Hi, small duct, cabinet and repair shops keep asking us for a floor-standing pan and box brake. They fold mild steel up to 2 mm thick, from standard 1250 mm wide sheet, into trays and boxes. Walls are up to 45 mm high, and inside widths start at 30 mm and go up in 10 mm steps. It should fold to at least 120°, even to about 1° from end to end. The jaw has to open 40 mm so that flanged work comes out. Many of these shops are unheated and have no spare power or air, so people do all the work.

One person of 80 kg should be able to clamp the sheet with both hands still on it, and it has to stay clamped. Reckon on a fold every 15 seconds. For the widest, thickest sheet two people may fold together, at no more than 400 N each. Working height should be 750 to 950 mm. Standing idle it gets 1.8 x 1.0 m of floor. It must come in through an 800 mm door, and it must stay under 450 kg for the customers' hoists. Our back gauge bolts on behind, under the table. It needs four M8 threads, 248 mm each side of the middle, at 39 and 69 mm below the working surface. It also needs an M16 in the middle, 87 mm down, and one more M8, 126 mm left and 112 mm down.

We plan 500 a year and want to make each one for €2,800 or less. We're steel fabricators with a machine shop. There's about €10,000 for tooling, and we have no foundry.

## Design

**1. What a full sheet demands**

I make the tools 1270 mm long, to take 1250 mm sheet with a margin. At a yield of 250 N/mm², the plastic moment is 250 × 1270 × 2² / 4 = 320 N m.

The leaf lifts the sheet with an edge 14 mm thick. With the push centred 11 mm from the bend line, that is 320 / 0.011 = 29 kN, and the clamping beam is prised up by as much. These two figures size the machine.

Two people at 400 N each need grips at least 400 mm from the hinge. I put them at 487 mm, which gives 329 N each.

**2. Clamping with both hands on the sheet**

Hand screws or a hand lever would take a hand off the work, so the foot clamps. A plain pedal loses: 29 kN from 785 N needs a gain of 37, and 40 mm of opening would then need 1.5 m of tread travel.

A toggle in each upright gives travel first and force last. When shut, the links' line passes 6.1 mm from the knee pin, and the tread is 433 mm from it. The gain is 433 / 6.1 × cos 14° + 1 = 70. Friction takes a good part of that; I estimate 660 N on the tread for 29 kN.

The toggle stops short of dead centre, so the load always pushes the pedal up and a toe on the latch releases it. The latch bears only about a sixtieth of the load, 0.5 kN. Springs raise the beam, and smaller ones between clevis and arm start the pedal off its near-dead point. A polyurethane ring on each rod ends the 48 mm lift.

**3. A short path for the clamping force**

Each side pulls with 14.5 kN. An M20 rod of C45 carries it at 14,500 / 245 = 59 N/mm², a fifth of its yield; fatigue in the threads is still to be worked out. The rod screws into an S355 clevis, whose slot slides on a 30 mm pin through the upright. The pull on the knee pin meets the rod's line at that pin's height, so the pin takes the side thrust and the rod isn't bent.

The uprights are 140 x 70 x 6 tube and enclose the toggles. The beam's tenons, 142 mm long, slide in grooves in the cheeks. Knobs on the rods set the gap for the sheet.

**4. Room for box walls**

The beam is a 36 mm S355 plate leaning at 45°, boxed by a 100 x 16 angle. Its lowest parts lie just under 51 mm above the table, so a finished wall passes wherever a finger is taken out.

There are twelve fingers, from 25 to 270 mm wide. Their combinations give every 5 mm from 25 to 1245 mm, and 1270. Each finger hangs by a tongue in the beam's groove. When slackened it slides, and after three turns it lifts out with its clamps. The leaf has twelve segments of the same widths, held in a T-slot.

**5. A leaf that folds evenly and isn't heavy to lift**

The leaf turns on 30 mm journals in bronze bushes. It drops up to 5 mm on M20 threads to suit the sheet. At 135° with 2 mm sheet it needs 3.5 mm of drop, which leaves 2.2 mm between leaf and fingers.

Long tools bow. The clamping block therefore has a 0.5 mm crown, and a threaded rod between two posts under the leaf bows the leaf's middle toward the sheet.

I estimate the leaf assembly at about 100 kg. A counterweight on an equal arm would add as much again and take the machine past 450 kg. A strut on the left with two nested springs does the job instead, with a peak force estimated at 3.7 kN.

**6. Standing firm, yet through the door**

At 135° the push of 657 N at the grips points up and to the rear. About the uprights' rear edge, 165 mm behind the bend line, it tips with 800 N m. The weight, centred near the bend line with the leaf raised, holds only about 3,780 N × 0.165 = 620 N m. So rear feet are needed, reaching 535 mm back. There the weight holds 2,020 N m against 970.

Welded on, they would make the machine 928 mm deep and stop it at the door. They join by a half lap with two M10 screws each. Without them the depth is 631 mm.

**7. Making it, 500 a year**

Cast side frames would need patterns and a foundry, so the cost aim and the tooling money both point to bar, tube and plate.

- Stand, leaf, beam and pedal: sawn tube and bar with laser-cut or flame-cut plate, welded in jigs. Bores, slideways and seats are machined after welding, so parts carry stock or small holes there.
- Beam: face, groove and lip are milled before the ends go on, so that cutters run off both ends.
- Fingers and segments: 42CrMo4, milled, hardened and ground. Each row has one section in twelve widths. Counterbore floors are rounded against hardening cracks.
- Clamping block: C45, with an induction-hardened edge, ground with its crown.
- Segment rail, clevises, finger clamps and stop collar: milled from bar.
- Pins, journals, cranks, knobs and most strut fittings: turned.
- Toggle links: laser-cut with small holes, then reamed in a jig.
- Tread: laser-cut, embossed in a press, then bent. Latch plate: laser-cut and bent. Warning plate: laser-cut, painted yellow and printed.
- Springs: coiled. Buffers: cut from polyurethane tube. Grips: moulded rubber.

**8. Bought parts**

Screws, nuts, T-nuts, circlips, PTFE-lined bushes, disc springs, spring pins, O-rings, oilers and grease nipples are all standard sizes.

**9. Order of assembly**

1. Weld, machine and paint the stand, beam, leaf, pedal (without tread) and feet.
2. Press in the bushes and screw on the rear feet. Pin links, clevises and rods to the pedal, and fit buffers and pedal springs.
3. Raise this set into the uprights from below, through their open front slots. Fit the pins, except the left upper one, which comes with the strut. Weld on the tread, which lies over the base.
4. Fit latch and clamping block.
5. Fit rail, segments, cranks and crown rod to the leaf. Offer it up and push in the journals. Fit the strut with the leaf swung right over.
6. Fit fingers and warning plate to the beam, lower the beam onto its springs and fit disc springs and knobs.
7. Fit the angle stop.
8. Grease, set the gaps and fold a trial strip.

**10. Check against the brief**

- 1250 mm sheet, 2 mm thick: tools are 1270 mm long and sized for 320 N m; a full fold is to be tested.
- Walls 45 mm: met, just under 51 mm.
- Width steps: met along the bend, 5 mm from 25 mm. Across it, an opposite wall 45 mm high clears the finger clamps only from about 113 mm behind the bend: missed. Narrower boxes need other fingers, yet to be designed.
- Fold 120°: met, 135°.
- Even to 1°: to be tested. I expect the jaw's middle to open by about 0.2 mm in a full fold.
- Opening 40 mm: met, 48 mm.
- Clamping by 80 kg (785 N): to be tested. With the tread 383 mm from the knee pins I estimate 850 N just before the latch, 8% too much. So it sits at 433 mm: 850 × 383 / 433 = 752 N. Narrower work needs less. That is only 4% under 785 N and rests on my estimate, so an 80 kg person must still try it on a full sheet. If that fails, the tread must move farther out. When shut, the pedal's weight turns it down about the knee pins with some 33 N m, and its springs turn it up with 2 × 360 N × 0.0525 m = 38 N m. Whether that also beats the friction is to be tested; if not, they must be stiffer.
- Hands free, stays clamped: met by pedal and latch; the lip's push passes 3.5 mm behind the latch's pin and draws the claw in.
- A fold every 15 seconds: to be tested.
- 400 N each: 329 N calculated for the sheet alone; to be tested, because the strut balances the leaf only from about 30° to 90°. First the leftover weight and the journals' friction have to be added; above 400 N, the handles must be longer.
- Working height 750 to 950 mm: met, 860 mm.
- Floor space 1.8 x 1.0 m: met, 1623 x 928 mm.
- 800 mm door: met, 631 mm without rear feet.
- Mass under 450 kg: met, 385 kg.
- No power or air: met.
- Unheated shop: paint and blackening cover most parts, but bright tools need wiping; to be tested.
- Back gauge: met, threads as given.
- €2,800 and tooling: not costed; costing must precede release. Standard stock, repeated tool sections and bought bushes serve the cost. Tooling is weld and drill jigs, the tread's embossing tool and a grip mould.

These weak spots remain:

- The open tread stands about 410 mm high. A lift stop would lower it only for flat sheet, so the buyer must say whether it suits.
- Neither pedal nor leaf has a damper, so foot and hands must follow them: missed. Each needs a damper that slows only its return. Force, stroke and mounts have to be worked out; sizes and fold time are to be tested, also in the cold.
- The jaw has no guard, and one in front would block the leaf: missed. It needs a lift stop that leaves only 4 mm above flat sheet, too little for a finger. How the stop swings aside for flanged work, and how it takes the blow of a pedal that is let fly, has to be worked out. Flanged work needs the full opening, which can still crush a hand, so a yellow plate on the beam tells everyone to keep hands in front of the leaf.
- Renewing the knee bushes means cutting off the tread and hoisting the stand. The tread needs a screwed joint instead, not yet drawn.

The model that follows doesn't yet have the two dampers, the lift stop, the fingers for narrower boxes or the tread's screwed joint. Please don't release it for production until all of these are in and tried.

design.py (build123d, millimetres) builds the pieces and their assembly, and ends with product, the parts list, where each made piece names the folder of its shop programs. Its other words: bodies: what moves as one, the first standing still; joins: how the copies of a body hold; joints: a tree, each at 0 in the pose drawn; after: joints that move first; holds_by: the pair that keeps a setting, or hand, or load; stops: copies that meet at the end of a range; loops: pins that close a linkage; followers: pushed along until they touch; springs: their two ends; order: each copy with the way it comes from, and how far; show: about six seconds of the product at work; comes_out: pulls right out; yearly: how many are made in a year; spec: the ratings, loads, sizes and flows of such a product; tools: tool points with their payload. Part 1 of 4:

FILE: design.py
"""Foot-clamp pan and box brake: 1270 x 2 mm mild steel, 0 to 135 degrees, 48 mm lift.


The bend line, which is the leaf's axis, runs along x at y = 0 and z = WORK_Z."""

import math

from build123d import *


SIDES = (-1, 1)  # left, right
WORK_LENGTH = 1270
SHEET = 2
WORK_Z = 860
FOLD = 135
LIFT = 48
BOX_DEPTH = 51  # 2 in: a wall this high passes under the beam
SETBACK = 5  # greatest drop of the leaf
FULL_FOLD_SETBACK = 3.5  # leaves room for the thickest sheet between leaf and fingers
RUN = 0.05  # play of a running fit, off the shaft
SLIP = 0.1  # play of a spigot that is welded
END_PLAY = 0.5
EDGE, BROAD_EDGE = 1, 2  # chamfers of turned ends
COVE_R = 1  # in turned shoulders and waists
WELD_BEVEL = 4  # takes a bead that is dressed flush
CENTRE_R = 2.5  # centre holes
THREAD_LEAD = 2  # chamfer at the start of an M20 thread
RUN_OUT = 4  # plain length between an M20 thread and its shoulder
SEAT_DEEP, SEAT_MARGIN, SEAT_R = 2, 5, 10  # the rail's seats on leaf and bed, milled after welding
SEAT_L = WORK_LENGTH + 2 * SEAT_MARGIN

# Threads and standard parts
PITCH = {6: 1, 8: 1.25, 10: 1.5, 12: 1.75, 16: 2, 20: 2.5}
SCREW_D, SCREW_HOLE, SCREW_SINK, SCREW_HEAD = 10, 11, 18, 10  # ISO 4762 M10
ROW_SCREW_L, FINGER_SCREW_L, FOOT_SCREW_L, EAR_SCREW_L, SMALL_SCREW_L = 20, 35, 30, 25, 10
ROW_PITCH, ROW_COUNT = 150, 9  # screws of the clamping block and the segment rail
ROW = [(k - (ROW_COUNT - 1) / 2) * ROW_PITCH for k in range(ROW_COUNT)]
SLOT_THROAT, SLOT_ROOM_W, SLOT_ROOM_H, SLOT_FLOOR = 12, 19, 8, 20  # T-slot 12, DIN 650
SLOT_LIP = SLOT_FLOOR - SLOT_ROOM_H
T_NUT_W, T_NUT_HEAD, T_NUT_H, T_NUT_NECK = 18, 7, 14, 11.6  # DIN 508 M10 x 12
NUT = {10: (16, 8.4), 12: (18, 10.8), 20: (30, 18)}  # ISO 4032 by thread: flats, height
WASHER_ID, WASHER_OD, WASHER_T = 21, 37, 3  # ISO 7089 M20
DISC_OD, DISC_ID, DISC_T, DISC_H = 40, 20.4, 1, 2.15  # DIN 2093 C 40, pressed from 2.3 high
LINED_BUSH_OD = {20: 23, 25: 28, 30: 34}  # ISO 3547 wrapped bushes lined with PTFE, by shaft
HOOK_SCREW_D, HOOK_SCREW_L, HOOK_THREAD_D, HOOK_THREAD, HOOK_HEAD_D, HOOK_HEAD = 8, 16, 6, 11, 13, 5.5  # ISO 7379 shoulder screw
O_RING_ID, O_RING_CORD = 25, 4
NIPPLE_D, NIPPLE_PITCH, NIPPLE_DEEP = 8, 1, 5.5  # DIN 71412 A M8 x 1
# DIN 471 by shaft: thickness, groove diameter, groove width, lug height, back width, hole, lug width, gap
CIRCLIP = {10: (1, 9.6, 1.1, 3.3, 1.8, 1.5, 3, 2.4), 20: (1.2, 19, 1.3, 4, 2.6, 2, 4, 3.6), 25: (1.2, 23.9, 1.3, 4.4, 3, 2, 4, 4.2),
           30: (1.5, 28.6, 1.6, 5, 3.5, 2, 4, 4.2)}

# Stand
UPRIGHT_X, UPRIGHT_Y = 675, 95
UPRIGHT_W, UPRIGHT_D, UPRIGHT_H, UPRIGHT_WALL, UPRIGHT_R = 70, 140, 695, 6, 9
UPRIGHT_REAR = UPRIGHT_Y + UPRIGHT_D / 2
ARM_SLOT_W, ARM_SLOT_H = 24, 225
CAP_T = 10
DECK_Z = UPRIGHT_H + CAP_T
GUIDE_PIN = (88, 252)  # y, z of the upper leg pin, which guides the clevis
TOGGLE_PIN = (122, 101)  # y, z of the lower leg pin, which the links push against
PIN_D, PIN_END, PIN_BUSH_L = 25, 4.5, 10
LEG_PIN_GRIP = UPRIGHT_W + 1
LEG_PIN_HALF = LEG_PIN_GRIP / 2 + PIN_END
# The upper pins keep their full size through outer boss and clevis, so that the strut's 320 N m (120 MPa) meets no shoulder.
# They step down at the inner boss, which locates them; the bosses are welded flush into the walls
GUIDE_D, LEG_BOSS_D, LEG_BOSS_L = 30, 44, 12
GUIDE_NECK = LEG_PIN_HALF - UPRIGHT_W / 2 + LEG_BOSS_L + END_PLAY
PIN_OIL_HOLE = 4  # from an oiler in each leg pin's inner end to the clevis or the links
CHEEK_X, CHEEK_T, CHEEK_HALF, CHEEK_FRONT, CHEEK_NOSE = 700, 25, 155, 29, 25
CHEEK_OUT = CHEEK_X + CHEEK_T
CHEEK_LEAN = math.degrees(math.atan2(CHEEK_FRONT + CHEEK_NOSE, CHEEK_HALF))
WAY_W, WAY_DEEP = 50, 15
WAY_END, WAY_R = 6, 6  # the slideway ends above the hinge, where a milling head 50 across clears the bed
NIPPLE_Y, NIPPLE_UP = 70, 122
BOSS_D, BOSS_L = 48, 24
BOSS_OUT = CHEEK_OUT + BOSS_L
JOURNAL_D, BUSH_OD, BUSH_PRESS = 30, 35, 0.05
BUSH_BORE = JOURNAL_D + BUSH_PRESS  # closes to size as the bush is pressed in
BUSH_GROOVE_D, BUSH_GROOVE_W = 31.6, 4
OIL_HOLE, OIL_AT, OIL_LEAN = 3, BOSS_L / 2, 45  # from the rear, through the bush into its groove
OILER_D, OILER_L, OILER_RIM_D, OILER_RIM_T = 6, 6, 6.5, 1  # DIN 3410 F 6
BED_Y, BED_T, BED_H, BED_SHOULDER, BED_TOP_L, BED_THREAD = 28, 30, 140, 116, 1260, 18
GAUGE_HOLES = {8: [*[(s * 248, up) for s in SIDES for up in (86, 116)], (-126, 43)], 16: [(0, 68)]}  # by thread, for a back gauge
GAUGE_THREAD = 16
BLOCK_T, BLOCK_LAND, BLOCK_RELIEF, BLOCK_LIP = 15, 6, 20, 3
BLOCK_CROWN = 0.5  # its top falls away to the ends: beam and bed bow this much at half the clamping force, and so grip a sheet's middle
UNDERCUT_W, UNDERCUT_DEEP = 4, 1.5  # behind the lip, for the grinding wheel
EDGE_GAP, BLOCK_GAP = 0.2, 0.5  # from the bend line back to the fingers' nose, and to the bed's edge
BLOCK_W = BED_Y + BED_T - BLOCK_GAP
BLOCK_SCREW_Y = BED_Y + BED_T / 2
VEE = 32.3  # sweep of the base tubes and the pedal's yoke
TUBE_W, TUBE_H, TUBE_WALL, TUBE_R = 30, 60, 3, 4.5
BASE_APEX_Y = -328
BASE_TUBE_L = (UPRIGHT_X - UPRIGHT_W / 2) / math.cos(math.radians(VEE))
SOLE_T, SOLE_W, SOLE_REAR = 8, 350, -210
ANCHOR_HOLE, SOLE_HOLE_PITCH, SOLE_HOLE_Y = 12, 160, -230  # for M10 floor anchors

# Rear feet
FOOT_X, FOOT_W, FOOT_H, FOOT_END = 684, 40, 80, 535
LUG_L, LUG_T, LUG_CORNER = 70, FOOT_W / 2, 6
FOOT_SCREW_Y, FOOT_SCREW_PITCH = 47, 46
TONGUE_L, LAP_HEAD = 59, 10
FOOT_CAP_T = 3
FOOT_START = UPRIGHT_REAR + LUG_L + LAP_HEAD
TAB_W, TAB_L, TAB_T, TAB_R, TAB_HOLE_AT = 40, 115, 10, 2, (26, 65)

# Pedal and toggles
ROD_Y, ROD_D, ROD_HOLE = 78, 20, 20.5
ROD_TOP, ROD_THREAD_TOP, ROD_THREAD_FOOT = 1065, 60, 55
# The pedal hangs from each clevis on a knee pin. When shut, the links' line passes 6 from that pin, just short of dead
# centre: the tread gains 70 to 1, and the latch bears a sixtieth of the jaw's load. The pin's pull then meets the rod's
# line at the height of the upper leg pin, so that the rod is not bent.
KNEE_Y, KNEE_Z = 101, 160
# The links are as long as the floor allows: with the jaw open they still slope, and so draw the clevises down instead of wedging them on their pins.
LINK_PITCH, LINK_LEAN, LINK_W, LINK_HEEL_W, LINK_T = 75, 14, 40, 32, 10
HEEL = (TOGGLE_PIN[0] + LINK_PITCH * math.sin(math.radians(LINK_LEAN)), TOGGLE_PIN[1] - LINK_PITCH * math.cos(math.radians(LINK_LEAN)))
ARM_T, ARM_R, ARM_FRONT, ARM_REAR, ARM_BLEND = 20, 20, -26, 156, 15
ARM_WAIST_Y, ARM_HEEL_Z, ARM_WAIST_Z, ARM_NECK_Z, ARM_BROW = 105, (9, 50), (82, 122), 145, 8
ARM_INSTEP_Y = (100, 125)  # the sole drops to the heel between these, inside the upright
SIDE_PLAY = 0.25
LEVER_PIN_D, LEVER_PIN_GRIP = 20, 41
YOKE_Z, YOKE_Y, YOKE_MIDDLE = 44, -365, 200
YOKE_TUBE_L = (UPRIGHT_X - (ARM_T + YOKE_MIDDLE) / 2) / math.cos(math.radians(VEE))
CLEVIS_Y = 62  # its front, and that of the arm's upright limb
CLEVIS_W, CLEVIS_T, CLEVIS_UP, CLEVIS_CORNER, CLEVIS_THREAD, FORK_W, FORK_UP = 60, 40, 230, 8, 34, 21, 21
GUIDE_SLOT_W, OVERTRAVEL, BUFFER_STROKE = GUIDE_D + 0.4, 3, 6
GUIDE_SLOT_L = OVERTRAVEL + GUIDE_D + LIFT + BUFFER_STROKE
GUIDE_SLOT = (GUIDE_PIN[0] - KNEE_Y, GUIDE_PIN[1] - KNEE_Z + (OVERTRAVEL - LIFT - BUFFER_STROKE) / 2)
CLEVIS_FRONT, CLEVIS_ROD, ROD_FOOT = CLEVIS_Y - KNEE_Y, ROD_Y - KNEE_Y, KNEE_Z + CLEVIS_UP - 1.5 * ROD_D
# The lift ends on a polyurethane ring (90 Shore A) on each rod, which meets the upright's cap; a pedal that is let fly squeezes it by 4
BUFFER_D, BUFFER_BORE, BUFFER_L = 38, 19.5, 25
BUFFER_Z, ROD_NUT_Z = UPRIGHT_H - LIFT - BUFFER_L, KNEE_Z + CLEVIS_UP
SPACER_D, SPACER_WALL, SPACER_Z = 27, 3, ROD_NUT_Z + NUT[ROD_D][1]
SPACER_L = BUFFER_Z - WASHER_T - SPACER_Z
# So near dead centre the beam springs can't lift the tread: a spring hooked from each clevis to its arm bears the pedal's weight.
# It is slimmer and shorter than the slot above the latched arm, and is changed through it with a spring hook.
PEDAL_SPRING_OD, PEDAL_SPRING_WIRE, PEDAL_SPRING_COILS, PEDAL_SPRING_FREE = 21, 3.5, 32, 147
HOOK_Y, ARM_HOOK_Z, CLEVIS_HOOK_Z, HOOK_TAPPED = 48.5, 138, 314, HOOK_THREAD + 2
HOOK_REACH = (HOOK_SCREW_D + PEDAL_SPRING_WIRE) / 2  # from a screw's axis to the middle of the wire
PEDAL_SPRING_Z, PEDAL_SPRING_L = ARM_HOOK_Z - HOOK_REACH, CLEVIS_HOOK_Z - ARM_HOOK_Z + 2 * HOOK_REACH
TREAD_W, TREAD_T, TREAD_FLAT, TREAD_R, TREAD_NOSE = 460, 5, 98, 8, 1  # the thickness, which bears the latch's pull
TREAD_Y = YOKE_Y - TUBE_W / 2 - TREAD_NOSE + TREAD_FLAT  # the lip's root, underneath
TREAD_Z = YOKE_Z + TUBE_H / 2
APRON_L, APRON_ANGLE = 52, 82
LIP_L, LIP_ANGLE = 23, 30
CHEQUER_L, CHEQUER_STUB, CHEQUER_W, CHEQUER_H, CHEQUER_PITCH, CHEQUER_MARGIN = 26, 10, 5, 1, 42, 7
CHEQUER_ROWS = {  # each row: distance ahead of its bend, x of the middle lozenge, angle, length
    "lip": ((-14, -7, 45, CHEQUER_STUB),),
    "flat": ((14, 18, -45, CHEQUER_STUB), (26, -10, 45, CHEQUER_L), (47, 10, -45, CHEQUER_L), (68, -10, 45, CHEQUER_L), (79, 4, -45, CHEQUER_STUB)),
    "apron": ((18, -18, 45, CHEQUER_STUB), (29, 10, -45, CHEQUER_L), (43, -4, 45, CHEQUER_STUB)),
}

# Latch
LATCH_Y, LATCH_Z, LATCH_SWING = -246, 33, 18  # the lip's push passes 3.5 behind the pin, and so draws the claw in
POST_Y, POST_W, POST_TOP = -237.5, 45, 71
LATCH_PIN_D, LATCH_PIN_END, LATCH_PIN_GRIP = 10, 3, POST_W + 0.6
LEVER_T, LEVER_BACK, LEVER_HEAD, LEVER_FOOT, LEVER_HEEL, LEVER_NECK, LEVER_R = 35, 1, 30, 9, 6, 14, 6.5
LEVER_FRONT, POST_REAR = POST_Y - POST_W / 2 + TUBE_WALL - LATCH_Y, POST_Y + POST_W / 2
LATCH_PLATE_W, LATCH_PLATE_L, LATCH_PLATE_T, LATCH_PLATE_R = 120, 68, 6, 8
CLAW_L, CLAW_ANGLE, CLAW_R = 19, 35, 8
LATCH_TILT, LATCH_BITE, LATCH_PLAY = 20, 8, 1.1
STEM_PIN_D, STEM_PIN_L, STEM_PIN_UP, STEM_PIN_SUNK = 8, 50, 26, 1
STEM_Z = LATCH_Z + STEM_PIN_UP
STEM_SLOT_W, STEM_SLOT_L, STEM_SLOT_Z = 11, 21, STEM_Z - 5
STEM_WASHER_ID, STEM_WASHER_OD, STEM_WASHER_T = 10.5, 20, 2  # ISO 7089 M10: the spring pin's free end is up to 8.8 across
STEM_WASHER_Y = POST_REAR - TUBE_WALL - STEM_WASHER_T
LATCH_SPRING_OD, LATCH_SPRING_WIRE, LATCH_SPRING_COILS, LATCH_SPRING_FREE = 15, 1.4, 5, 33
LATCH_SPRING_L = STEM_WASHER_Y - LATCH_Y - LEVER_BACK

# Tools: width, screws and their pitch, from the left; the same in both rows
TOOLS = {25: (1, 0), 30: (1, 0), 35: (1, 0), 40: (1, 0), 45: (1, 0), 50: (2, 25), 75: (2, 35), 100: (2, 50), 150: (2, 80), 200: (3, 70), 250: (4, 66), 270: (4, 70)}
TOOL_X = {w: sum(v for v in TOOLS if v < w) + (w - WORK_LENGTH) / 2 for w in TOOLS}
TOOL_HOLES = {w: [(k - (n - 1) / 2) * pitch for k in range(n)] for w, (n, pitch) in TOOLS.items()}
TOOL_SCREWS = [TOOL_X[w] + x for w in TOOLS for x in TOOL_HOLES[w]]
TOOL_SCREW_AT, FINGER_SCREW_AT = 92, 90  # from the working edge
TOOL_T = 14  # of a segment, and of a finger's tail
NOSE_ANGLE, NOSE_R, SINK_R, SINK_EDGE = 45, 0.5, 0.5, 0.5
FINGER_L, FINGER_T, FINGER_SHOULDER, FINGER_ROOT_R = 114, 28, 100, 0.5
FINGER_TAIL, TAIL_ANGLE = 121, 60  # the tail slopes on behind the face, and lengthens its seat
# A tongue under the tail hangs in a groove of the beam: a slackened finger slides sideways, and lifts off only after three turns
KEY_AT, KEY_W, KEY_H, KEY_PLAY = 108.5, 5, 4, 0.5
# A finger's tail and the clamps on its back grip the beam's lip, with 50 N m on each screw. The clamps come away with it, and leave the gap free
CLAMP_W, CLAMP_HEEL, CLAMP_TOE, CLAMP_HEEL_PAD, CLAMP_TOE_PAD, CLAMP_RELIEF, CLAMP_MITRE = 20, 30, 32, 8, 21, 0.5, 15
SEGMENT_H = 115

# Clamping beam
BEAM_L, BEAM_W, BEAM_T, BEAM_CORNER, BEAM_EDGE = 1264, 165, 36, (25, 18), 1
BEAM_LIP_L, BEAM_LIP_T, BEAM_LIP_R = 23, FINGER_T - TOOL_T, 2  # the wall behind it keeps the clamps from turning
KEYWAY_AT, KEYWAY_W, KEYWAY_DEEP = KEY_AT - KEY_PLAY - FINGER_SHOULDER, KEY_W + 2 * KEY_PLAY, KEY_H + KEY_PLAY
END_BEVEL, END_BEVEL_AT = 18, 56  # in the plate's back, for the butt weld to each beam end
WARNING_W, WARNING_H, WARNING_T, WARNING_R, WARNING_AT, WARNING_PITCH = 200, 60, 1.5, 5, 95, 170  # its screws' heads stay below the fingers' faces, clear of wide flanges
ANGLE_L, ANGLE_LEG, ANGLE_T = 1140, 100, 16
ANGLE_Z = WORK_Z + BOX_DEPTH  # its underside is raised to clear the rated box
GUSSET_T, GUSSET_VENT = 8, 6
END_T, END_Z = 20, 948
END_PEAK, END_TAIL = (183, 1029), (211, 1001)  # y, z
SLIDE_TOP, SLIDE_W, SLIDE_H, TENON_W = WORK_Z + CHEEK_HALF, 55, 112, WAY_W - 3 * RUN
TENON_L, GREASE_W, GREASE_DEEP = 142, 6, 2  # the tenon runs on below the block, and is grooved from the nipple to both flanks
SLIDE_IN, TENON_ROOT, SLIDE_OUT = (x - UPRIGHT_X for x in (BEAM_L / 2 + END_T, CHEEK_X - 2, CHEEK_X + WAY_DEEP - 0.5))  # from the rod
WEB_W, WEB_L, WEB_T, WEB_TOE, WEB_Z = 40, 70, 25, 6, 981
DISC_SEAT_D, DISC_SEAT_DEEP = 41, 2 * DISC_H  # the knob's washer lies solid on the block; the discs only keep the knob from shaking loose
KNOB_Z = SLIDE_TOP + WASHER_T
GAP = math.ceil(ROD_TOP - KNOB_Z)  # of the clamp, as its knobs leave the rods
KNOB_D, KNOB_H, KNOB_HEAD, KNOB_STEM, KNOB_BAND, KNOB_WAIST, KNOB_EDGE, KNOB_THREAD = 78, 68, 27, 44, 8, 73, 1.5, 50
KNOB_MOUTH = 4  # keeps the thread out of the hardened foot
BEAM_SPRING_OD, BEAM_SPRING_WIRE, BEAM_SPRING_COILS, BEAM_SPRING_FREE = 34, 5.3, 39, 441  # soft, so that little is left over once the beam is lifted
SPRING_WELL_D, SPRING_WELL_DEEP = 38, 98  # in the slide block
BEAM_SPRING_Z = DECK_Z + WASHER_T
BEAM_SPRING_L = SLIDE_TOP - SLIDE_H + SPRING_WELL_DEEP - WASHER_T - BEAM_SPRING_Z

# Folding leaf
LEAF_TOP, LEAF_H, LEAF_T = WORK_Z - SEGMENT_H, 150, 20
LEAF_Z, LEAF_REAR = LEAF_TOP - LEAF_H, LEAF_T - TOOL_T
LEAF_FLARE, LEAF_FLARE_R = 6, 8
RAIL_SEAT_Y, RAIL_SCREW_DOWN, RAIL_SCREW_GRIP = LEAF_REAR - SEAT_DEEP, 28, 7
RAIL_UP, RAIL_DOWN, RAIL_CHAMFER, RAIL_CORNER = 46, 74, 2, 35
FLANGE_L, FLANGE_W, FLANGE_T = 1244, 50, 15
SLEEVE_X, SLEEVE_D, SLEEVE_L = 670, 42, 245
CRANK_D, CRANK_UP, CRANK_DOWN = 47, 31, 35
STEM_D, STEM_LAND, STEM_THREAD_D, STEM_THREAD = 26, 25, 20, 45
STEM_SHOULDER = 1 - CRANK_DOWN - SLEEVE_L  # from the hinge; it stays inside the sleeve
STEM_NECK = STEM_SHOULDER - STEM_LAND
STEM_TIP = STEM_NECK - STEM_THREAD
SLEEVE_Z = WORK_Z - CRANK_DOWN - SLEEVE_L
LOCK_D, LOCK_L, LOCK_DOWN, LOCK_FLAT, LOCK_FLAT_L, LOCK_SINK = 8, 16, 160, 12, 24, 9.5
CRANK_PIN_D, CRANK_PIN_L = 10, 45
RACE_ID, RACE_OD, RACE_T = 25.2, 42, 1  # axial washer AS 2542, DIN 5405-3
SETBACK_KNOB_Z = SLEEVE_Z - RACE_T
SETBACK_KNOB_D, SETBACK_KNOB_WAIST, SETBACK_KNOB_L, SETBACK_BANDS = 47, 44, 82, (28, 48, 65)
KEEPER_ID, KEEPER_OD, KEEPER_T = 8.4, 24, 2  # ISO 7093 M8 on the stem's tip, which ends the setback
KEEPER_SCREW_D, KEEPER_SCREW_L, KEEPER_THREAD = 8, 16, 17
KEEPER_Z = WORK_Z + STEM_TIP - KEEPER_T
KEEPER_WELL = WORK_Z + STEM_TIP + SETBACK - (SETBACK_KNOB_Z - SETBACK_KNOB_L)
SOCKET_D, SOCKET_DEEP = O_RING_ID + 0.5, STEM_LAND + 5
O_RING_DOWN, O_GROOVE_D, O_GROOVE_W, O_RING_LEAD = 9, 31.8, 4.8, 3
THRUST_D, THRUST_BORE, THRUST_T = 38, JOURNAL_D + 0.2, 6
JOURNAL_IN = 650
HANDLE_D, HANDLE_WALL, HANDLE_R, HANDLE_LEAN = 27, 3, 80, 10
HANDLE_X, HANDLE_Z = 548, 373  # where its two straights would meet
GRIP_X, GRIP_L, GRIP_END, GRIP_BORE = 338, 100, 4, HANDLE_D - 0.8
GRIP_NECK, GRIP_BELLY, GRIP_COLLAR, GRIP_COLLAR_L, GRIP_THROAT, GRIP_VENT = 31, 36, 35, 6, 12, 8
GRIP_RIBS, GRIP_RIB_PITCH, GRIP_GROOVE_W, GRIP_GROOVE_DEEP, GRIP_PANEL = 14, 4, 1.6, 1.5, 60
HANDLE_TIP = GRIP_X + GRIP_END - HANDLE_X
HANDLE_TANGENT = HANDLE_R * math.tan(math.radians(90 - HANDLE_LEAN) / 2)  # from the corner to where the bend begins
BRACE_X, BRACE_Y, BRACE_W, BRACE_D, BRACE_CORNER = 470, -12, 50, 60, 38
BRACE_FLANGE, BRACE_WEB = 18, 15
BRACE_L = LEAF_Z - HANDLE_Z - HANDLE_D / 2
COPE_X, COPE_R = HANDLE_X - HANDLE_TANGENT - BRACE_X, HANDLE_R - HANDLE_D / 2
CROWN_Y, CROWN_Z, CROWN_D, CROWN_HOLE, CROWN_L, CROWN_THREAD = 27, 478, 20, 21, 1022, 99

# Angle stop, on the right journal
SCALE_D, SCALE_W, SCALE_ZERO, SCALE_SCREW_D = 52, 16, 135, 6  # zero: from the rear, over the top
TICKS, TICK_D, TICK_DEEP = {5: 4, 15: 7}, 1.5, 0.2  # length by degrees from tick to tick
SCALE_X = BOSS_OUT + END_PLAY
COLLAR_X, COLLAR_D, COLLAR_W = SCALE_X + SCALE_W + END_PLAY, 70, 30
COLLAR_HUB_D, COLLAR_HUB_W, COLLAR_TURN = 56, 2, 285
COLLAR_RECESS_D, COLLAR_RECESS_DEEP = 42, PIN_END + END_PLAY  # for the circlip
COLLAR_CLIP_X = COLLAR_X + COLLAR_W - PIN_END
EAR_L, EAR_T, EAR_ROOT_R, EAR_DIP, SLIT = 64, 28, 8.5, 10, 2
EAR_SCREW_R, EAR_SCREW_IN = 53, 13
STOP_R, STOP_X, STOP_SCREW_L = 44, 774, 40
STOP_LUG_L, STOP_LUG_W, STOP_LUG_T, STOP_LUG_DOWN = 60, 20, 15, 16
STOP_LUG_ROOT = 50  # its width on the cheek
POINTER_UP, POINTER_L, POINTER_W, POINTER_T = 30, 49, 14, 1.5
POINTER_TIP_L, POINTER_TIP_DOWN, POINTER_R = 11, 10, 2
POINTER_SCREW_D, POINTER_HOLE, POINTER_THREAD = 6, 6.6, 11

# Counterbalance strut, on the left journal. Two nested springs of opposite hand, packed in grease, are squeezed between
# the slide tube's guide bush and a nut on the lower tube's rod
CRANK_DISC_D, CRANK_DISC_T, CRANK_DISC_OFF = 102, 24, 27
THROW, THROW_LEAD = 64, 18  # the pin stands past centre, and so keeps the leaf down
DISC_PIN_D, SHIM_OD, SHIM_T, EYE_BUSH_L = 20, 28, 1, 25
EYE_BUSH_OD = LINED_BUSH_OD[DISC_PIN_D]
DISC_OUT = BOSS_OUT + END_PLAY + CRANK_DISC_T
EYE_W, EYE_R, EYE_UP, EYE_DOWN = 30, 1.5, 22, 120
EYE_FLOAT = 2.5  # the eye moves 2 toward the disc as the springs bend the anchor pin
STRUT_X = -(DISC_OUT + SHIM_T + EYE_FLOAT + EYE_W / 2)
DISC_PIN_GRIP = CRANK_DISC_T + SHIM_T + EYE_FLOAT + EYE_W + END_PLAY
STRUT_PIN = (-THROW * math.sin(math.radians(THROW_LEAD)), WORK_Z + THROW * math.cos(math.radians(THROW_LEAD)))
STRUT_L = math.dist(STRUT_PIN, GUIDE_PIN)
COVER_D, COVER_L, STRUT_WALL = 70, 145, 2.5
HEAD_RIM, HEAD_R, SKIRT_L, SKIRT_D = 8, 6, 18, COVER_D - 2 * STRUT_WALL - SLIP
FINE_PITCH, RELIEF_W = 1.5, 3  # both threads of the slide tube
HEAD_THREAD_D, HEAD_THREAD = 54, 14
PLUNGER_D, PLUNGER_BORE, PLUNGER_L, PLUNGER_NECK, PLUNGER_THREAD = 54.6, 48, 424, 22, 14
PLUNGER_NOSE_D, PLUNGER_NOSE = 52, SKIRT_L - HEAD_THREAD
GLAND_D, GLAND_RIM, GLAND_THREAD_D, GLAND_THREAD, GLAND_RELIEF_D, GLAND_BORE = 54.7, 5, 50, 12, 47.6, 14
SPANNER_HOLE, SPANNER_PITCH = 5, 24
BARREL_D, BARREL_DOWN, BARREL_UP = 60, 38, 286
MOUTH_D, MOUTH_L, MOUTH_RIM, MOUTH_BORE = 57, 16, 2, 54.8 + BUSH_PRESS  # the bush in the lower tube's mouth
PLUG_RIM, PLUG_UP, PLUG_D = 3, 15, BARREL_D - 2 * STRUT_WALL - SLIP
ANCHOR_TENON, ANCHOR_RIM_D, ANCHOR_RIM, ANCHOR_BLEND = 20, 37, 1, 3
ANCHOR_TIP = -STRUT_X - BARREL_D / 2 - UPRIGHT_X + LEG_PIN_HALF
TENSION_D, TENSION_L, TENSION_HOLE, TENSION_PROUD = 12, 495, 13, 4
NUT_WELL_D, NUT_WELL_DEEP = 26, 11
STRUT_SOLE = -BARREL_DOWN - PLUG_RIM
SPRING_NUT_D, SPRING_NUT_T, SPRING_NUT_STEP_D, SPRING_NUT_STEP, SPRING_NUT_HUB_D, SPRING_NUT_HUB = 47, 6, 30.5, 4, 19, 16
JAM_WELL_DEEP = 7
STRUT_SPRING_OD, STRUT_SPRING_WIRE, STRUT_SPRING_COILS, STRUT_SPRING_FREE, STRUT_SPRING_L = 46.5, 7.5, 33, 459, 307
INNER_SPRING_OD, INNER_SPRING_WIRE, INNER_SPRING_COILS, INNER_SPRING_FREE, INNER_SPRING_L = 30, 5, 50, 446, STRUT_SPRING_L - SPRING_NUT_STEP
PLUNGER_FOOT = STRUT_L - EYE_DOWN - HEAD_RIM - PLUNGER_L
STRUT_SPRING_Z = PLUNGER_FOOT + GLAND_THREAD
SPRING_NUT_Z = STRUT_SPRING_Z + STRUT_SPRING_L

ON_BASE = (Align.CENTER, Align.CENTER, Align.MIN)
HANGING = (Align.CENTER, Align.CENTER, Align.MAX)


def tan(degrees):
    return math.tan(math.radians(degrees))


def polar(length, degrees, start=(0, 0)):
    return (start[0] + length * math.cos(math.radians(degrees)), start[1] + length * math.sin(math.radians(degrees)))


CLAW_TIP = polar(TREAD_T + LATCH_PLAY, LIP_ANGLE + 90, polar(LIP_L - LATCH_BITE, LIP_ANGLE, (TREAD_Y, TREAD_Z)))
CLAW_ROOT = polar(CLAW_L, LATCH_TILT + CLAW_ANGLE, CLAW_TIP)
BEAM_BACK = WORK_Z - EDGE_GAP - (TOOL_T + BEAM_T) * math.sqrt(2)  # z less y on the beam plate's back
ANGLE_Y = ANGLE_Z + ANGLE_LEG + ANGLE_T - BEAM_BACK


def pedal_swing(lift):
    """Degrees that the pedal turns on its knee pins while the rods rise by lift."""
    crank = math.dist((KNEE_Y, KNEE_Z), HEEL)
    span = math.dist((KNEE_Y, KNEE_Z + lift), TOGGLE_PIN)
    bent = math.acos((crank**2 + span**2 - LINK_PITCH**2) / (2 * crank * span))
    lean = math.atan2(TOGGLE_PIN[0] - KNEE_Y, KNEE_Z + lift - TOGGLE_PIN[1])
    return math.degrees(math.atan2(HEEL[0] - KNEE_Y, KNEE_Z - HEEL[1]) - lean + bent)


# ---------------------------------------------------------------- shared features


def tapped_hole(d, depth, pitch=None):
    """A blind thread at the current locations, drilled three pitches deeper."""
    pitch = pitch or PITCH[d]
    Cylinder(d / 2, depth, align=HANGING, mode=Mode.SUBTRACT)
    Cylinder(round(d - pitch, 1) / 2, depth + 3 * pitch, align=HANGING, mode=Mode.SUBTRACT)


def turned(*points):
    """Revolves the half section (radius, z) about z."""
    with BuildSketch(Plane.XZ) as section:
        Polygon(*points, align=None)
    revolve(section.sketch, Axis.Z)


def ring_groove(inner, outer, z, width):
    with BuildSketch(Plane.XY.offset(z)) as ring:
        Circle(outer / 2)
        Circle(inner / 2, mode=Mode.SUBTRACT)
    extrude(ring.sketch, width, mode=Mode.SUBTRACT)


def circlip_groove(d, z, way=1):
    """DIN 471 groove in a shaft along z, from the face that bears the load."""
    ring_groove(CIRCLIP[d][1], d + 1, z, way * CIRCLIP[d][2])


def centre_hole(z, way):
    """In the end face at z, which looks that way."""
    with Locations(Plane((0, 0, z), z_dir=(0, 0, -way))):
        Cone(CENTRE_R, 0, CENTRE_R, align=ON_BASE, mode=Mode.SUBTRACT)


def pin_oil_way(z):
    """From an oiler's seat in a leg pin's top end, at z, to a cross hole in the middle of the upright."""
    with Locations((0, 0, z)):
        CounterBoreHole(PIN_OIL_HOLE / 2, OILER_D / 2, OILER_L + EDGE, LEG_PIN_HALF)
    with Locations(Plane((0, 0, z - LEG_PIN_HALF), z_dir=(1, 0, 0))):
        Hole(PIN_OIL_HOLE / 2)


def t_slot(y, length):
    """T-slot 12 along x, in a face at z = 0."""
    with BuildSketch(Plane.YZ) as section:
        with Locations((y, -SLOT_FLOOR)):
            Rectangle(SLOT_THROAT, SLOT_FLOOR, align=(Align.CENTER, Align.MIN))
            Rectangle(SLOT_ROOM_W, SLOT_ROOM_H, align=(Align.CENTER, Align.MIN))
    extrude(section.sketch, length / 2, both=True, mode=Mode.SUBTRACT)


def tool_screw_holes(tool, xs, y, deeper=0):
    """Counterbores in a face at z = 0; their floors are rounded, against cracks in hardening, and their mouths are chamfered."""
    with Locations(*[(x, y) for x in xs]):
        CounterBoreHole(SCREW_HOLE / 2, SCREW_SINK / 2, SCREW_HEAD + deeper)
    fillet(tool.edges().filter_by(GeomType.CIRCLE).group_by(SortBy.RADIUS)[-1].group_by(Axis.Z)[0], SINK_R)
    chamfer(tool.edges().filter_by(GeomType.CIRCLE).group_by(SortBy.RADIUS)[-1].group_by(Axis.Z)[-1], SINK_EDGE + deeper)


def corners(sketch, *points):
    return [sketch.vertices().sort_by_distance((*point, 0))[0] for point in points]


def circles(part, radius):
    """Its round edges of this radius, from the lowest up."""
    return part.edges().filter_by(GeomType.CIRCLE).filter_by(lambda edge: math.isclose(edge.radius, radius)).sort_by(Axis.Z)


def box_section(w, h, wall=TUBE_WALL, r=TUBE_R, plane=Plane.XY):
    with BuildSketch(plane) as section:
        RectangleRounded(w, h, r)
        RectangleRounded(w - 2 * wall, h - 2 * wall, r - wall, mode=Mode.SUBTRACT)
    return section.sketch


def mitred_tube(length, start, end):
    """60 x 30 tube along x from 0; each end is sawn at its angle about z."""
    with BuildPart() as tube:
        extrude(box_section(TUBE_W, TUBE_H, plane=Plane.YZ.offset(-TUBE_W)), length + 2 * TUBE_W)
        split(bisect_by=Plane((0, 0, 0), z_dir=(*polar(1, start), 0)), keep=Keep.TOP)
        split(bisect_by=Plane((length, 0, 0), z_dir=(*polar(1, end), 0)), keep=Keep.BOTTOM)
    return tube.part


def plain_tube(outer, bore, length):
    with BuildPart() as tube:
        with BuildSketch():
            Circle(outer / 2)
            Circle(bore / 2, mode=Mode.SUBTRACT)
        extrude(amount=length)
    return tube.part


def clipped_pin(d, grip, end, centres=True):
    """A pin about its middle, with a circlip groove at each end of the grip."""
    with BuildPart() as pin:
        Cylinder((d - RUN) / 2, grip + 2 * end)
        chamfer(pin.edges().filter_by(GeomType.CIRCLE), EDGE)
        for way in SIDES:
            circlip_groove(d, way * grip / 2, way)
            if centres:
                centre_hole(way * (grip / 2 + end), way)
    return pin.part


def upper_pin(tip, *foot):
    """An upper leg pin with its neck's end at z = tip; foot is the half section of its outer end."""
    shank, neck, step = (GUIDE_D - RUN) / 2, (PIN_D - RUN) / 2, tip - GUIDE_NECK
    with BuildPart() as pin:
        turned(*foot, (shank, step - EDGE / 2), (shank - EDGE / 2, step), (neck, step), (neck, tip - EDGE), (neck - EDGE, tip), (0, tip))
        circlip_groove(PIN_D, tip - PIN_END)
        pin_oil_way(tip)
    return pin.part


# ---------------------------------------------------------------- stand


def make_upright():
    with BuildPart() as upright:
        extrude(box_section(UPRIGHT_W, UPRIGHT_D, UPRIGHT_WALL, UPRIGHT_R), UPRIGHT_H)
        with BuildSketch(Plane.XZ):  # open to the floor, so that the pedal goes in from below
            SlotOverall(2 * ARM_SLOT_H, ARM_SLOT_W, rotation=90)
        extrude(amount=UPRIGHT_D, mode=Mode.SUBTRACT)
        with BuildSketch(Plane.YZ):
            for (y, z), d in ((GUIDE_PIN, LEG_BOSS_D), (TOGGLE_PIN, PIN_D)):
                with Locations((y - UPRIGHT_Y, z)):
                    Circle(d / 2)
        extrude(amount=UPRIGHT_W, both=True, mode=Mode.SUBTRACT)
    return upright.part


def leg_boss(d):
    """Backs the whole length of a pin's bush; the chamfer on z = 0 takes its weld."""
    with BuildPart() as boss:
        Cylinder((LEG_BOSS_D - SLIP) / 2, LEG_BOSS_L, align=ON_BASE)
        chamfer(boss.edges().sort_by(Axis.Z)[0], BROAD_EDGE)
        Hole(LINED_BUSH_OD[d] / 2)
    return boss.part


def make_outer_boss():
    return leg_boss(GUIDE_D)


def make_inner_boss():
    return leg_boss(PIN_D)


def make_upright_cap():
    with BuildPart() as cap:
        with BuildSketch():
            RectangleRounded(UPRIGHT_W, UPRIGHT_D, UPRIGHT_R)
            with Locations((0, ROD_Y - UPRIGHT_Y)):
                Circle(ROD_HOLE / 2, mode=Mode.SUBTRACT)
        extrude(amount=CAP_T)
    return cap.part


def cheek_plate():
    """A right-hand cheek about the hinge, its inner face on z = 0."""
    with BuildPart() as cheek:
        with BuildSketch():
            Polygon((-CHEEK_NOSE, 0), (CHEEK_FRONT, -CHEEK_HALF), (UPRIGHT_REAR, -CHEEK_HALF), (UPRIGHT_REAR, CHEEK_HALF), (CHEEK_FRONT, CHEEK_HALF), align=None)
            Circle(BUSH_OD / 2, mode=Mode.SUBTRACT)
        extrude(amount=CHEEK_T)
        with BuildSketch():  # the beam's slideway
            with Locations((ROD_Y, WAY_END)):
                RectangleRounded(WAY_W, 2 * CHEEK_HALF, WAY_R, align=(Align.CENTER, Align.MIN))
        extrude(amount=WAY_DEEP, mode=Mode.SUBTRACT)
        with Locations((NIPPLE_Y, NIPPLE_UP, CHEEK_T)):  # M8 x 1 grease port
            Hole(NIPPLE_D / 2)
    return cheek.part


def make_left_cheek():
    with BuildPart() as cheek:
        add(cheek_plate())
        mirror(about=Plane.XY, mode=Mode.REPLACE)
    return cheek.part


def make_right_cheek():
    with BuildPart() as cheek:
        add(cheek_plate())
        with Locations(Plane((*polar(POINTER_UP, 90 - CHEEK_LEAN, (-CHEEK_NOSE, 0)), CHEEK_T / 2), z_dir=(*polar(1, 180 - CHEEK_LEAN), 0))):
            tapped_hole(POINTER_SCREW_D, POINTER_THREAD)
    return cheek.part


def oil_hole(d, z):
    with Locations(Plane((0, 0, z), z_dir=(1, 0, 0))):
        Cylinder(d / 2, BOSS_D, align=ON_BASE, mode=Mode.SUBTRACT)


def make_hinge_boss():
    with BuildPart() as boss:
        Cylinder(BOSS_D / 2, BOSS_L, align=ON_BASE)
        chamfer(boss.edges().sort_by(Axis.Z)[-1], EDGE)
        Hole(BUSH_OD / 2)
        oil_hole(OILER_D, OIL_AT)
    return boss.part


def make_hinge_bush():
    with BuildPart() as bush:
        Cylinder((BUSH_OD + BUSH_PRESS) / 2, CHEEK_T + BOSS_L, align=ON_BASE)
        Hole(BUSH_BORE / 2)
        chamfer(bush.edges().filter_by(GeomType.CIRCLE), EDGE / 2)
        with Locations((0, 0, CHEEK_T + OIL_AT)):  # oil groove
            Cylinder(BUSH_GROOVE_D / 2, BUSH_GROOVE_W, mode=Mode.SUBTRACT)
        oil_hole(OIL_HOLE, CHEEK_T + OIL_AT)
    return bush.part


def make_bed():
    """Its milled front, on z = 0, locates the clamping block and stops the leaf; the shoulders clear the cranks' heads."""
    with BuildPart() as bed:
        with BuildSketch(Plane.XY.offset(-BED_T)):
            Rectangle(2 * CHEEK_X, BED_SHOULDER, align=(Align.CENTER, Align.MIN))
            Rectangle(BED_TOP_L, BED_H, align=(Align.CENTER, Align.MIN))
        extrude(amount=BED_T + SEAT_DEEP)
        Box(SEAT_L, 2 * BED_H, SEAT_DEEP, align=ON_BASE, mode=Mode.SUBTRACT)
        with Locations(*[Plane((x, BED_H, -BED_T / 2), z_dir=(0, 1, 0)) for x in ROW]):
            tapped_hole(SCREW_D, BED_THREAD)
        for d, places in GAUGE_HOLES.items():
            with Locations(*[Plane((*at, -BED_T), z_dir=(0, 0, -1)) for at in places]):
                tapped_hole(d, GAUGE_THREAD)
    return bed.part


def make_clamping_block():
    """The bed's hardened edge, which lies along x; its lip is set against the bed's front."""
    half, shoulder, lip = WORK_LENGTH / 2, BLOCK_W - BED_T, -BLOCK_T - BLOCK_LIP
    undercut = [(y, UNDERCUT_DEEP - BLOCK_T) for y in (shoulder, shoulder + UNDERCUT_W)]
    with BuildPart() as block:
        with BuildSketch(Plane.YZ) as section:
            Polygon((0, 0), (0, -BLOCK_LAND), (BLOCK_RELIEF, lip), (shoulder, lip), *undercut, (shoulder + UNDERCUT_W, -BLOCK_T), (BLOCK_W, -BLOCK_T), (BLOCK_W, 0), align=None)
            fillet(corners(section, *undercut), COVE_R)
        extrude(amount=half, both=True)
        tool_screw_holes(block, ROW, BLOCK_SCREW_Y - BLOCK_GAP, BLOCK_CROWN)
        with BuildSketch(Plane.XZ):
            with BuildLine():
                ThreePointArc((-half, -BLOCK_CROWN), (0, 0), (half, -BLOCK_CROWN))
                Polyline((half, -BLOCK_CROWN), (half, EDGE), (-half, EDGE), (-half, -BLOCK_CROWN))
            make_face()
        extrude(amount=BLOCK_W, both=True, mode=Mode.SUBTRACT)
    return block.part


def make_base_tube():
    return mitred_tube(BASE_TUBE_L, -VEE, -VEE)


def make_base_plate():
    """The front foot, under the point where the base tubes' axes meet."""
    nose, rear = -TUBE_W / 2, SOLE_REAR - BASE_APEX_Y
    flank = nose + SOLE_W / 2 * tan(VEE)
    with BuildPart() as plate:
        with BuildSketch():
            Polygon((0, nose), (SOLE_W / 2, flank), (SOLE_W / 2, rear), (-SOLE_W / 2, rear), (-SOLE_W / 2, flank), align=None)
            with Locations((0, SOLE_HOLE_Y - BASE_APEX_Y)), GridLocations(SOLE_HOLE_PITCH, 0, 2, 1):
                Circle(ANCHOR_HOLE / 2, mode=Mode.SUBTRACT)
        extrude(amount=SOLE_T)
    return plate.part


def make_latch_post():
    with BuildPart() as post:
        extrude(box_section(POST_W, POST_W), POST_TOP - SOLE_T)
        with Locations(Plane((0, LATCH_Y - POST_Y, LATCH_Z - SOLE_T), z_dir=(1, 0, 0))):
            Hole(LATCH_PIN_D / 2)
        with BuildSketch(Plane.XZ):  # the spring's stem swings in this slot
            with Locations((0, STEM_SLOT_Z - SOLE_T)):
                SlotOverall(STEM_SLOT_L, STEM_SLOT_W, rotation=90)
        extrude(amount=-POST_W, mode=Mode.SUBTRACT)
    return post.part

def make_foot_lug():
    """The stand's half of the lap; its head is welded to the upright."""
    with BuildPart() as lug:
        Box(LAP_HEAD, FOOT_H, FOOT_W, align=(Align.MIN, Align.CENTER, Align.CENTER))
        Box(LUG_L, FOOT_H, LUG_T, align=(Align.MIN, Align.CENTER, Align.MIN))
        chamfer(lug.edges().filter_by(Axis.Z).group_by(Axis.X)[-1], LUG_CORNER)
        with Locations((FOOT_SCREW_Y, 0, LUG_T)), GridLocations(0, FOOT_SCREW_PITCH, 1, 2):
            CounterBoreHole(SCREW_HOLE / 2, SCREW_SINK / 2, SCREW_HEAD)
    return lug.part


def make_stop_lug():
    """It widens rearward to its root, and takes a full pull on the grips."""
    half = STOP_LUG_W / 2
    with BuildPart() as lug:
        with BuildSketch():
            Polygon((0, -half), (STOP_LUG_L, -half), (STOP_LUG_L, half), (0, STOP_LUG_ROOT - half), align=None)
        extrude(amount=-STOP_LUG_T)
        with Locations((STOP_X - CHEEK_OUT, 0)):
            Hole(SCREW_D / 2)
    return lug.part


# ---------------------------------------------------------------- rear feet


def make_foot_tube():
    with BuildPart() as tube:
        extrude(box_section(FOOT_W, FOOT_H), FOOT_END - FOOT_CAP_T - FOOT_START)
    return tube.part


def make_foot_tongue():
    """Closes the tube's front and laps the stand's lug, which lies on z = 0."""
    with BuildPart() as tongue:
        Box(LAP_HEAD, FOOT_H, FOOT_W, align=(Align.MIN, Align.CENTER, Align.CENTER))
        Box(TONGUE_L, FOOT_H, LUG_T, align=(Align.MAX, Align.CENTER, Align.MAX))
        with Locations((FOOT_SCREW_Y - LUG_L, 0)), GridLocations(0, FOOT_SCREW_PITCH, 1, 2):
            Hole(SCREW_D / 2)
    return tongue.part


def make_foot_cap():
    with BuildPart() as cap:
        with BuildSketch():
            RectangleRounded(FOOT_W, FOOT_H, TUBE_R)
        extrude(amount=FOOT_CAP_T)
    return cap.part


def make_anchor_tab():
    with BuildPart() as tab:
        Box(TAB_W, TAB_L, TAB_T, align=(Align.MAX, Align.MAX, Align.CENTER))
        fillet(tab.edges().filter_by(Axis.Z).group_by(Axis.X)[0], TAB_R)
        with Locations((-TAB_HOLE_AT[0], -TAB_HOLE_AT[1])):
            Hole(ANCHOR_HOLE / 2)
    return tab.part


# ---------------------------------------------------------------- pedal and toggles


def make_pedal_arm():
    """The toggle's long member, about the knee pin; its waist clears the lower leg pin, and its brow the clevis."""
    top, sole = TREAD_Z - KNEE_Z, TREAD_Z - TUBE_H - KNEE_Z
    front, rear = ARM_FRONT - KNEE_Y, ARM_REAR - KNEE_Y
    heel, brow = (HEEL[0] - KNEE_Y, HEEL[1] - KNEE_Z), (CLEVIS_FRONT, -ARM_BROW)
    tangent = math.degrees(math.atan2(brow[1], brow[0]) - math.acos(ARM_R / math.hypot(*brow)))
    instep = [(ARM_INSTEP_Y[0] - KNEE_Y, sole), (ARM_INSTEP_Y[1] - KNEE_Y, ARM_HEEL_Z[0] - KNEE_Z)]
    back = [*instep, *[(rear, z - KNEE_Z) for z in ARM_HEEL_Z], *[(ARM_WAIST_Y - KNEE_Y, z - KNEE_Z) for z in ARM_WAIST_Z], (ARM_R, ARM_NECK_Z - KNEE_Z)]
    with BuildPart() as arm:
        with BuildSketch() as outline:
            Polygon(brow, (CLEVIS_FRONT, top), (front, top), (front, sole), *back, (ARM_R, 0), polar(ARM_R, tangent), align=None)
            fillet(corners(outline, (CLEVIS_FRONT, top), *back), ARM_BLEND)
            Circle(ARM_R)
            with Locations((0, 0), heel):
                Circle(LINED_BUSH_OD[LEVER_PIN_D] / 2, mode=Mode.SUBTRACT)
        extrude(amount=ARM_T / 2, both=True)
        with Locations(Plane((CLEVIS_FRONT, ARM_HOOK_Z - KNEE_Z, 0), z_dir=(-1, 0, 0))):
            tapped_hole(HOOK_THREAD_D, HOOK_TAPPED)
    return arm.part


def make_yoke_tube():
    return mitred_tube(YOKE_TUBE_L, -VEE / 2, -VEE)


def make_yoke_middle():
    return mitred_tube(YOKE_MIDDLE, -VEE / 2, VEE / 2)


def chequers(face, middle, length):
    """Where the lozenges of a row lie along the tread."""
    count, room = TREAD_W // CHEQUER_PITCH, TREAD_W / 2 - CHEQUER_MARGIN - length / 2
    land = (LATCH_PLATE_W + length) / 2 if face == "lip" else 0  # the lip is plain under the latch's claw
    return [x for x in (middle + k * CHEQUER_PITCH for k in range(-count, count)) if land <= abs(x) < room]


def lozenge(length):
    with BuildPart() as form:
        with BuildSketch():
            SlotOverall(length + 2 * CHEQUER_H, CHEQUER_W + 2 * CHEQUER_H)
        extrude(amount=CHEQUER_H, taper=45)
    return form.part


def make_tread():
    """Chequer plate with an apron in front, and behind a lip that the latch catches."""
    knee = (-TREAD_FLAT, 0)
    lip, hem = polar(LIP_L, LIP_ANGLE), polar(-APRON_L, APRON_ANGLE, knee)
    valley, brow = (-TREAD_T * tan(LIP_ANGLE / 2), TREAD_T), (-TREAD_FLAT - TREAD_T * tan(APRON_ANGLE / 2), TREAD_T)
    faces = {"lip": Rot(LIP_ANGLE, 0, 0), "flat": Location(), "apron": Location((0, *knee), (APRON_ANGLE, 0, 0))}
    forms = {length: lozenge(length) for length in (CHEQUER_L, CHEQUER_STUB)}
    with BuildPart() as tread:
        with BuildSketch(Plane.YZ) as section:
            Polygon(hem, knee, (0, 0), lip, polar(TREAD_T, LIP_ANGLE + 90, lip), valley, brow, polar(TREAD_T, APRON_ANGLE + 90, hem), align=None)
            fillet(corners(section, knee, valley), TREAD_R)
            fillet(corners(section, brow, (0, 0)), TREAD_R + TREAD_T)
        extrude(amount=TREAD_W / 2, both=True)
        # The lozenges are embossed, and end short of bends and edges
        for up, mode in ((TREAD_T, Mode.ADD), (0, Mode.SUBTRACT)):
            for length, form in forms.items():
                rows = [(face, row, middle, angle) for face in faces for row, middle, angle, size in CHEQUER_ROWS[face] if size == length]
                with Locations(*[faces[face] * Location((x, -row, up), (0, 0, angle)) for face, row, middle, angle in rows for x in chequers(face, middle, length)]):
                    add(form, mode=mode)
    return tread.part


def make_toggle_link():
    """About its bush on the lower leg pin; it narrows to the heel, which swings from the upright's rear wall to its front one."""
    flank = math.degrees(math.acos((LINK_W - LINK_HEEL_W) / 2 / LINK_PITCH))
    (x0, y0), (x1, y1) = polar(LINK_W / 2, flank), polar(LINK_HEEL_W / 2, flank, (LINK_PITCH, 0))
    with BuildPart() as link:
        with BuildSketch():
            Polygon((x0, -y0), (x1, -y1), (x1, y1), (x0, y0), align=None)
            for x, width, bore in ((0, LINK_W, LINED_BUSH_OD[PIN_D]), (LINK_PITCH, LINK_HEEL_W, LEVER_PIN_D)):
                with Locations((x, 0)):
                    Circle(width / 2)
                    Circle(bore / 2, mode=Mode.SUBTRACT)
        extrude(amount=LINK_T / 2, both=True)
    return link.part


def make_lever_pin():
    return clipped_pin(LEVER_PIN_D, LEVER_PIN_GRIP, PIN_END, centres=False)


def make_leg_pin():
    with BuildPart() as pin:
        add(clipped_pin(PIN_D, LEG_PIN_GRIP, PIN_END))
        pin_oil_way(LEG_PIN_HALF)
    return pin.part


def make_guide_pin():
    """The right upright's upper leg pin."""
    shank = (GUIDE_D - RUN) / 2
    return upper_pin(LEG_PIN_HALF, (0, -LEG_PIN_HALF), (shank - EDGE, -LEG_PIN_HALF), (shank, EDGE - LEG_PIN_HALF))


def make_clevis():
    """About the knee pin. Its slot rides on the upper leg pin, and takes the toggle's side thrust."""
    with BuildPart() as clevis:
        with BuildSketch() as outline:
            with Locations((CLEVIS_FRONT, -ARM_R)):
                Rectangle(CLEVIS_W, CLEVIS_UP + ARM_R, align=Align.MIN)
            chamfer(outline.vertices().group_by(Axis.Y)[0], CLEVIS_CORNER)
            Circle(LEVER_PIN_D / 2, mode=Mode.SUBTRACT)
            with Locations(GUIDE_SLOT):
                SlotOverall(GUIDE_SLOT_L, GUIDE_SLOT_W, rotation=90, mode=Mode.SUBTRACT)
        extrude(amount=CLEVIS_T / 2, both=True)
        Box(2 * CLEVIS_W, 2 * FORK_UP, FORK_W, mode=Mode.SUBTRACT)
        with Locations(Plane((CLEVIS_ROD, CLEVIS_UP, 0), z_dir=(0, 1, 0))):
            tapped_hole(ROD_D, CLEVIS_THREAD)
        with Locations(Plane((CLEVIS_FRONT, CLEVIS_HOOK_Z - KNEE_Z, 0), z_dir=(-1, 0, 0))):
            tapped_hole(HOOK_THREAD_D, HOOK_TAPPED)
    return clevis.part


def make_pull_rod():
    with BuildPart() as rod:
        Cylinder(ROD_D / 2, ROD_TOP - ROD_FOOT, align=ON_BASE)
        chamfer(rod.edges().filter_by(GeomType.CIRCLE), THREAD_LEAD)
    return rod.part


def make_buffer():
    return plain_tube(BUFFER_D, BUFFER_BORE, BUFFER_L)


def make_buffer_spacer():
    return plain_tube(SPACER_D, SPACER_D - 2 * SPACER_WALL, SPACER_L)


def make_pedal_spring():  # an open hook at each end goes round a screw's shoulder, behind its head
    coil = PEDAL_SPRING_OD - PEDAL_SPRING_WIRE
    with BuildPart() as spring:
        with BuildSketch(Plane.XY.offset(PEDAL_SPRING_L / 2)):
            Circle(PEDAL_SPRING_OD / 2)
            Circle(PEDAL_SPRING_OD / 2 - PEDAL_SPRING_WIRE, mode=Mode.SUBTRACT)
        extrude(amount=PEDAL_SPRING_L / 2 - coil + PEDAL_SPRING_WIRE, both=True)
        with Locations(Plane.XZ), Locations((0, coil / 2), (0, PEDAL_SPRING_L - coil / 2)):
            Torus(coil / 2, PEDAL_SPRING_WIRE / 2)
        Cylinder(PEDAL_SPRING_OD, PEDAL_SPRING_L, align=ON_BASE, mode=Mode.INTERSECT)  # its length runs to the middle of each hook's wire
    return spring.part


def make_latch_lever():
    """About its pin. The front rests on the post's wall; the head lands on the post's rim when it is trodden."""
    root = (CLAW_ROOT[0] - LATCH_Y, CLAW_ROOT[1] - LATCH_Z)
    chin = Vector(POST_REAR - LATCH_Y, POST_TOP - LATCH_Z).rotate(Axis.Z, LATCH_SWING).Y
    seat = [(u, root[1] + (u - root[0]) * tan(LATCH_TILT)) for u in (LEVER_HEAD, LEVER_FRONT)]
    foot = [(-LEVER_FOOT, -LEVER_FOOT), (LEVER_FOOT, -LEVER_FOOT), (LEVER_FOOT, LEVER_HEEL), (LEVER_BACK, LEVER_NECK), (LEVER_BACK, chin)]
    with BuildPart() as lever:
        with BuildSketch() as outline:
            Polygon(*foot, (LEVER_HEAD, chin), *seat, (LEVER_FRONT, LEVER_FOOT), align=None)
            fillet(corners(outline, *foot), LEVER_R)
            Circle(LATCH_PIN_D / 2, mode=Mode.SUBTRACT)
        extrude(amount=LEVER_T / 2, both=True)
        with Locations(Plane((0, STEM_PIN_UP, 0), z_dir=(1, 0, 0))):
            Hole(STEM_PIN_D / 2)
    return lever.part
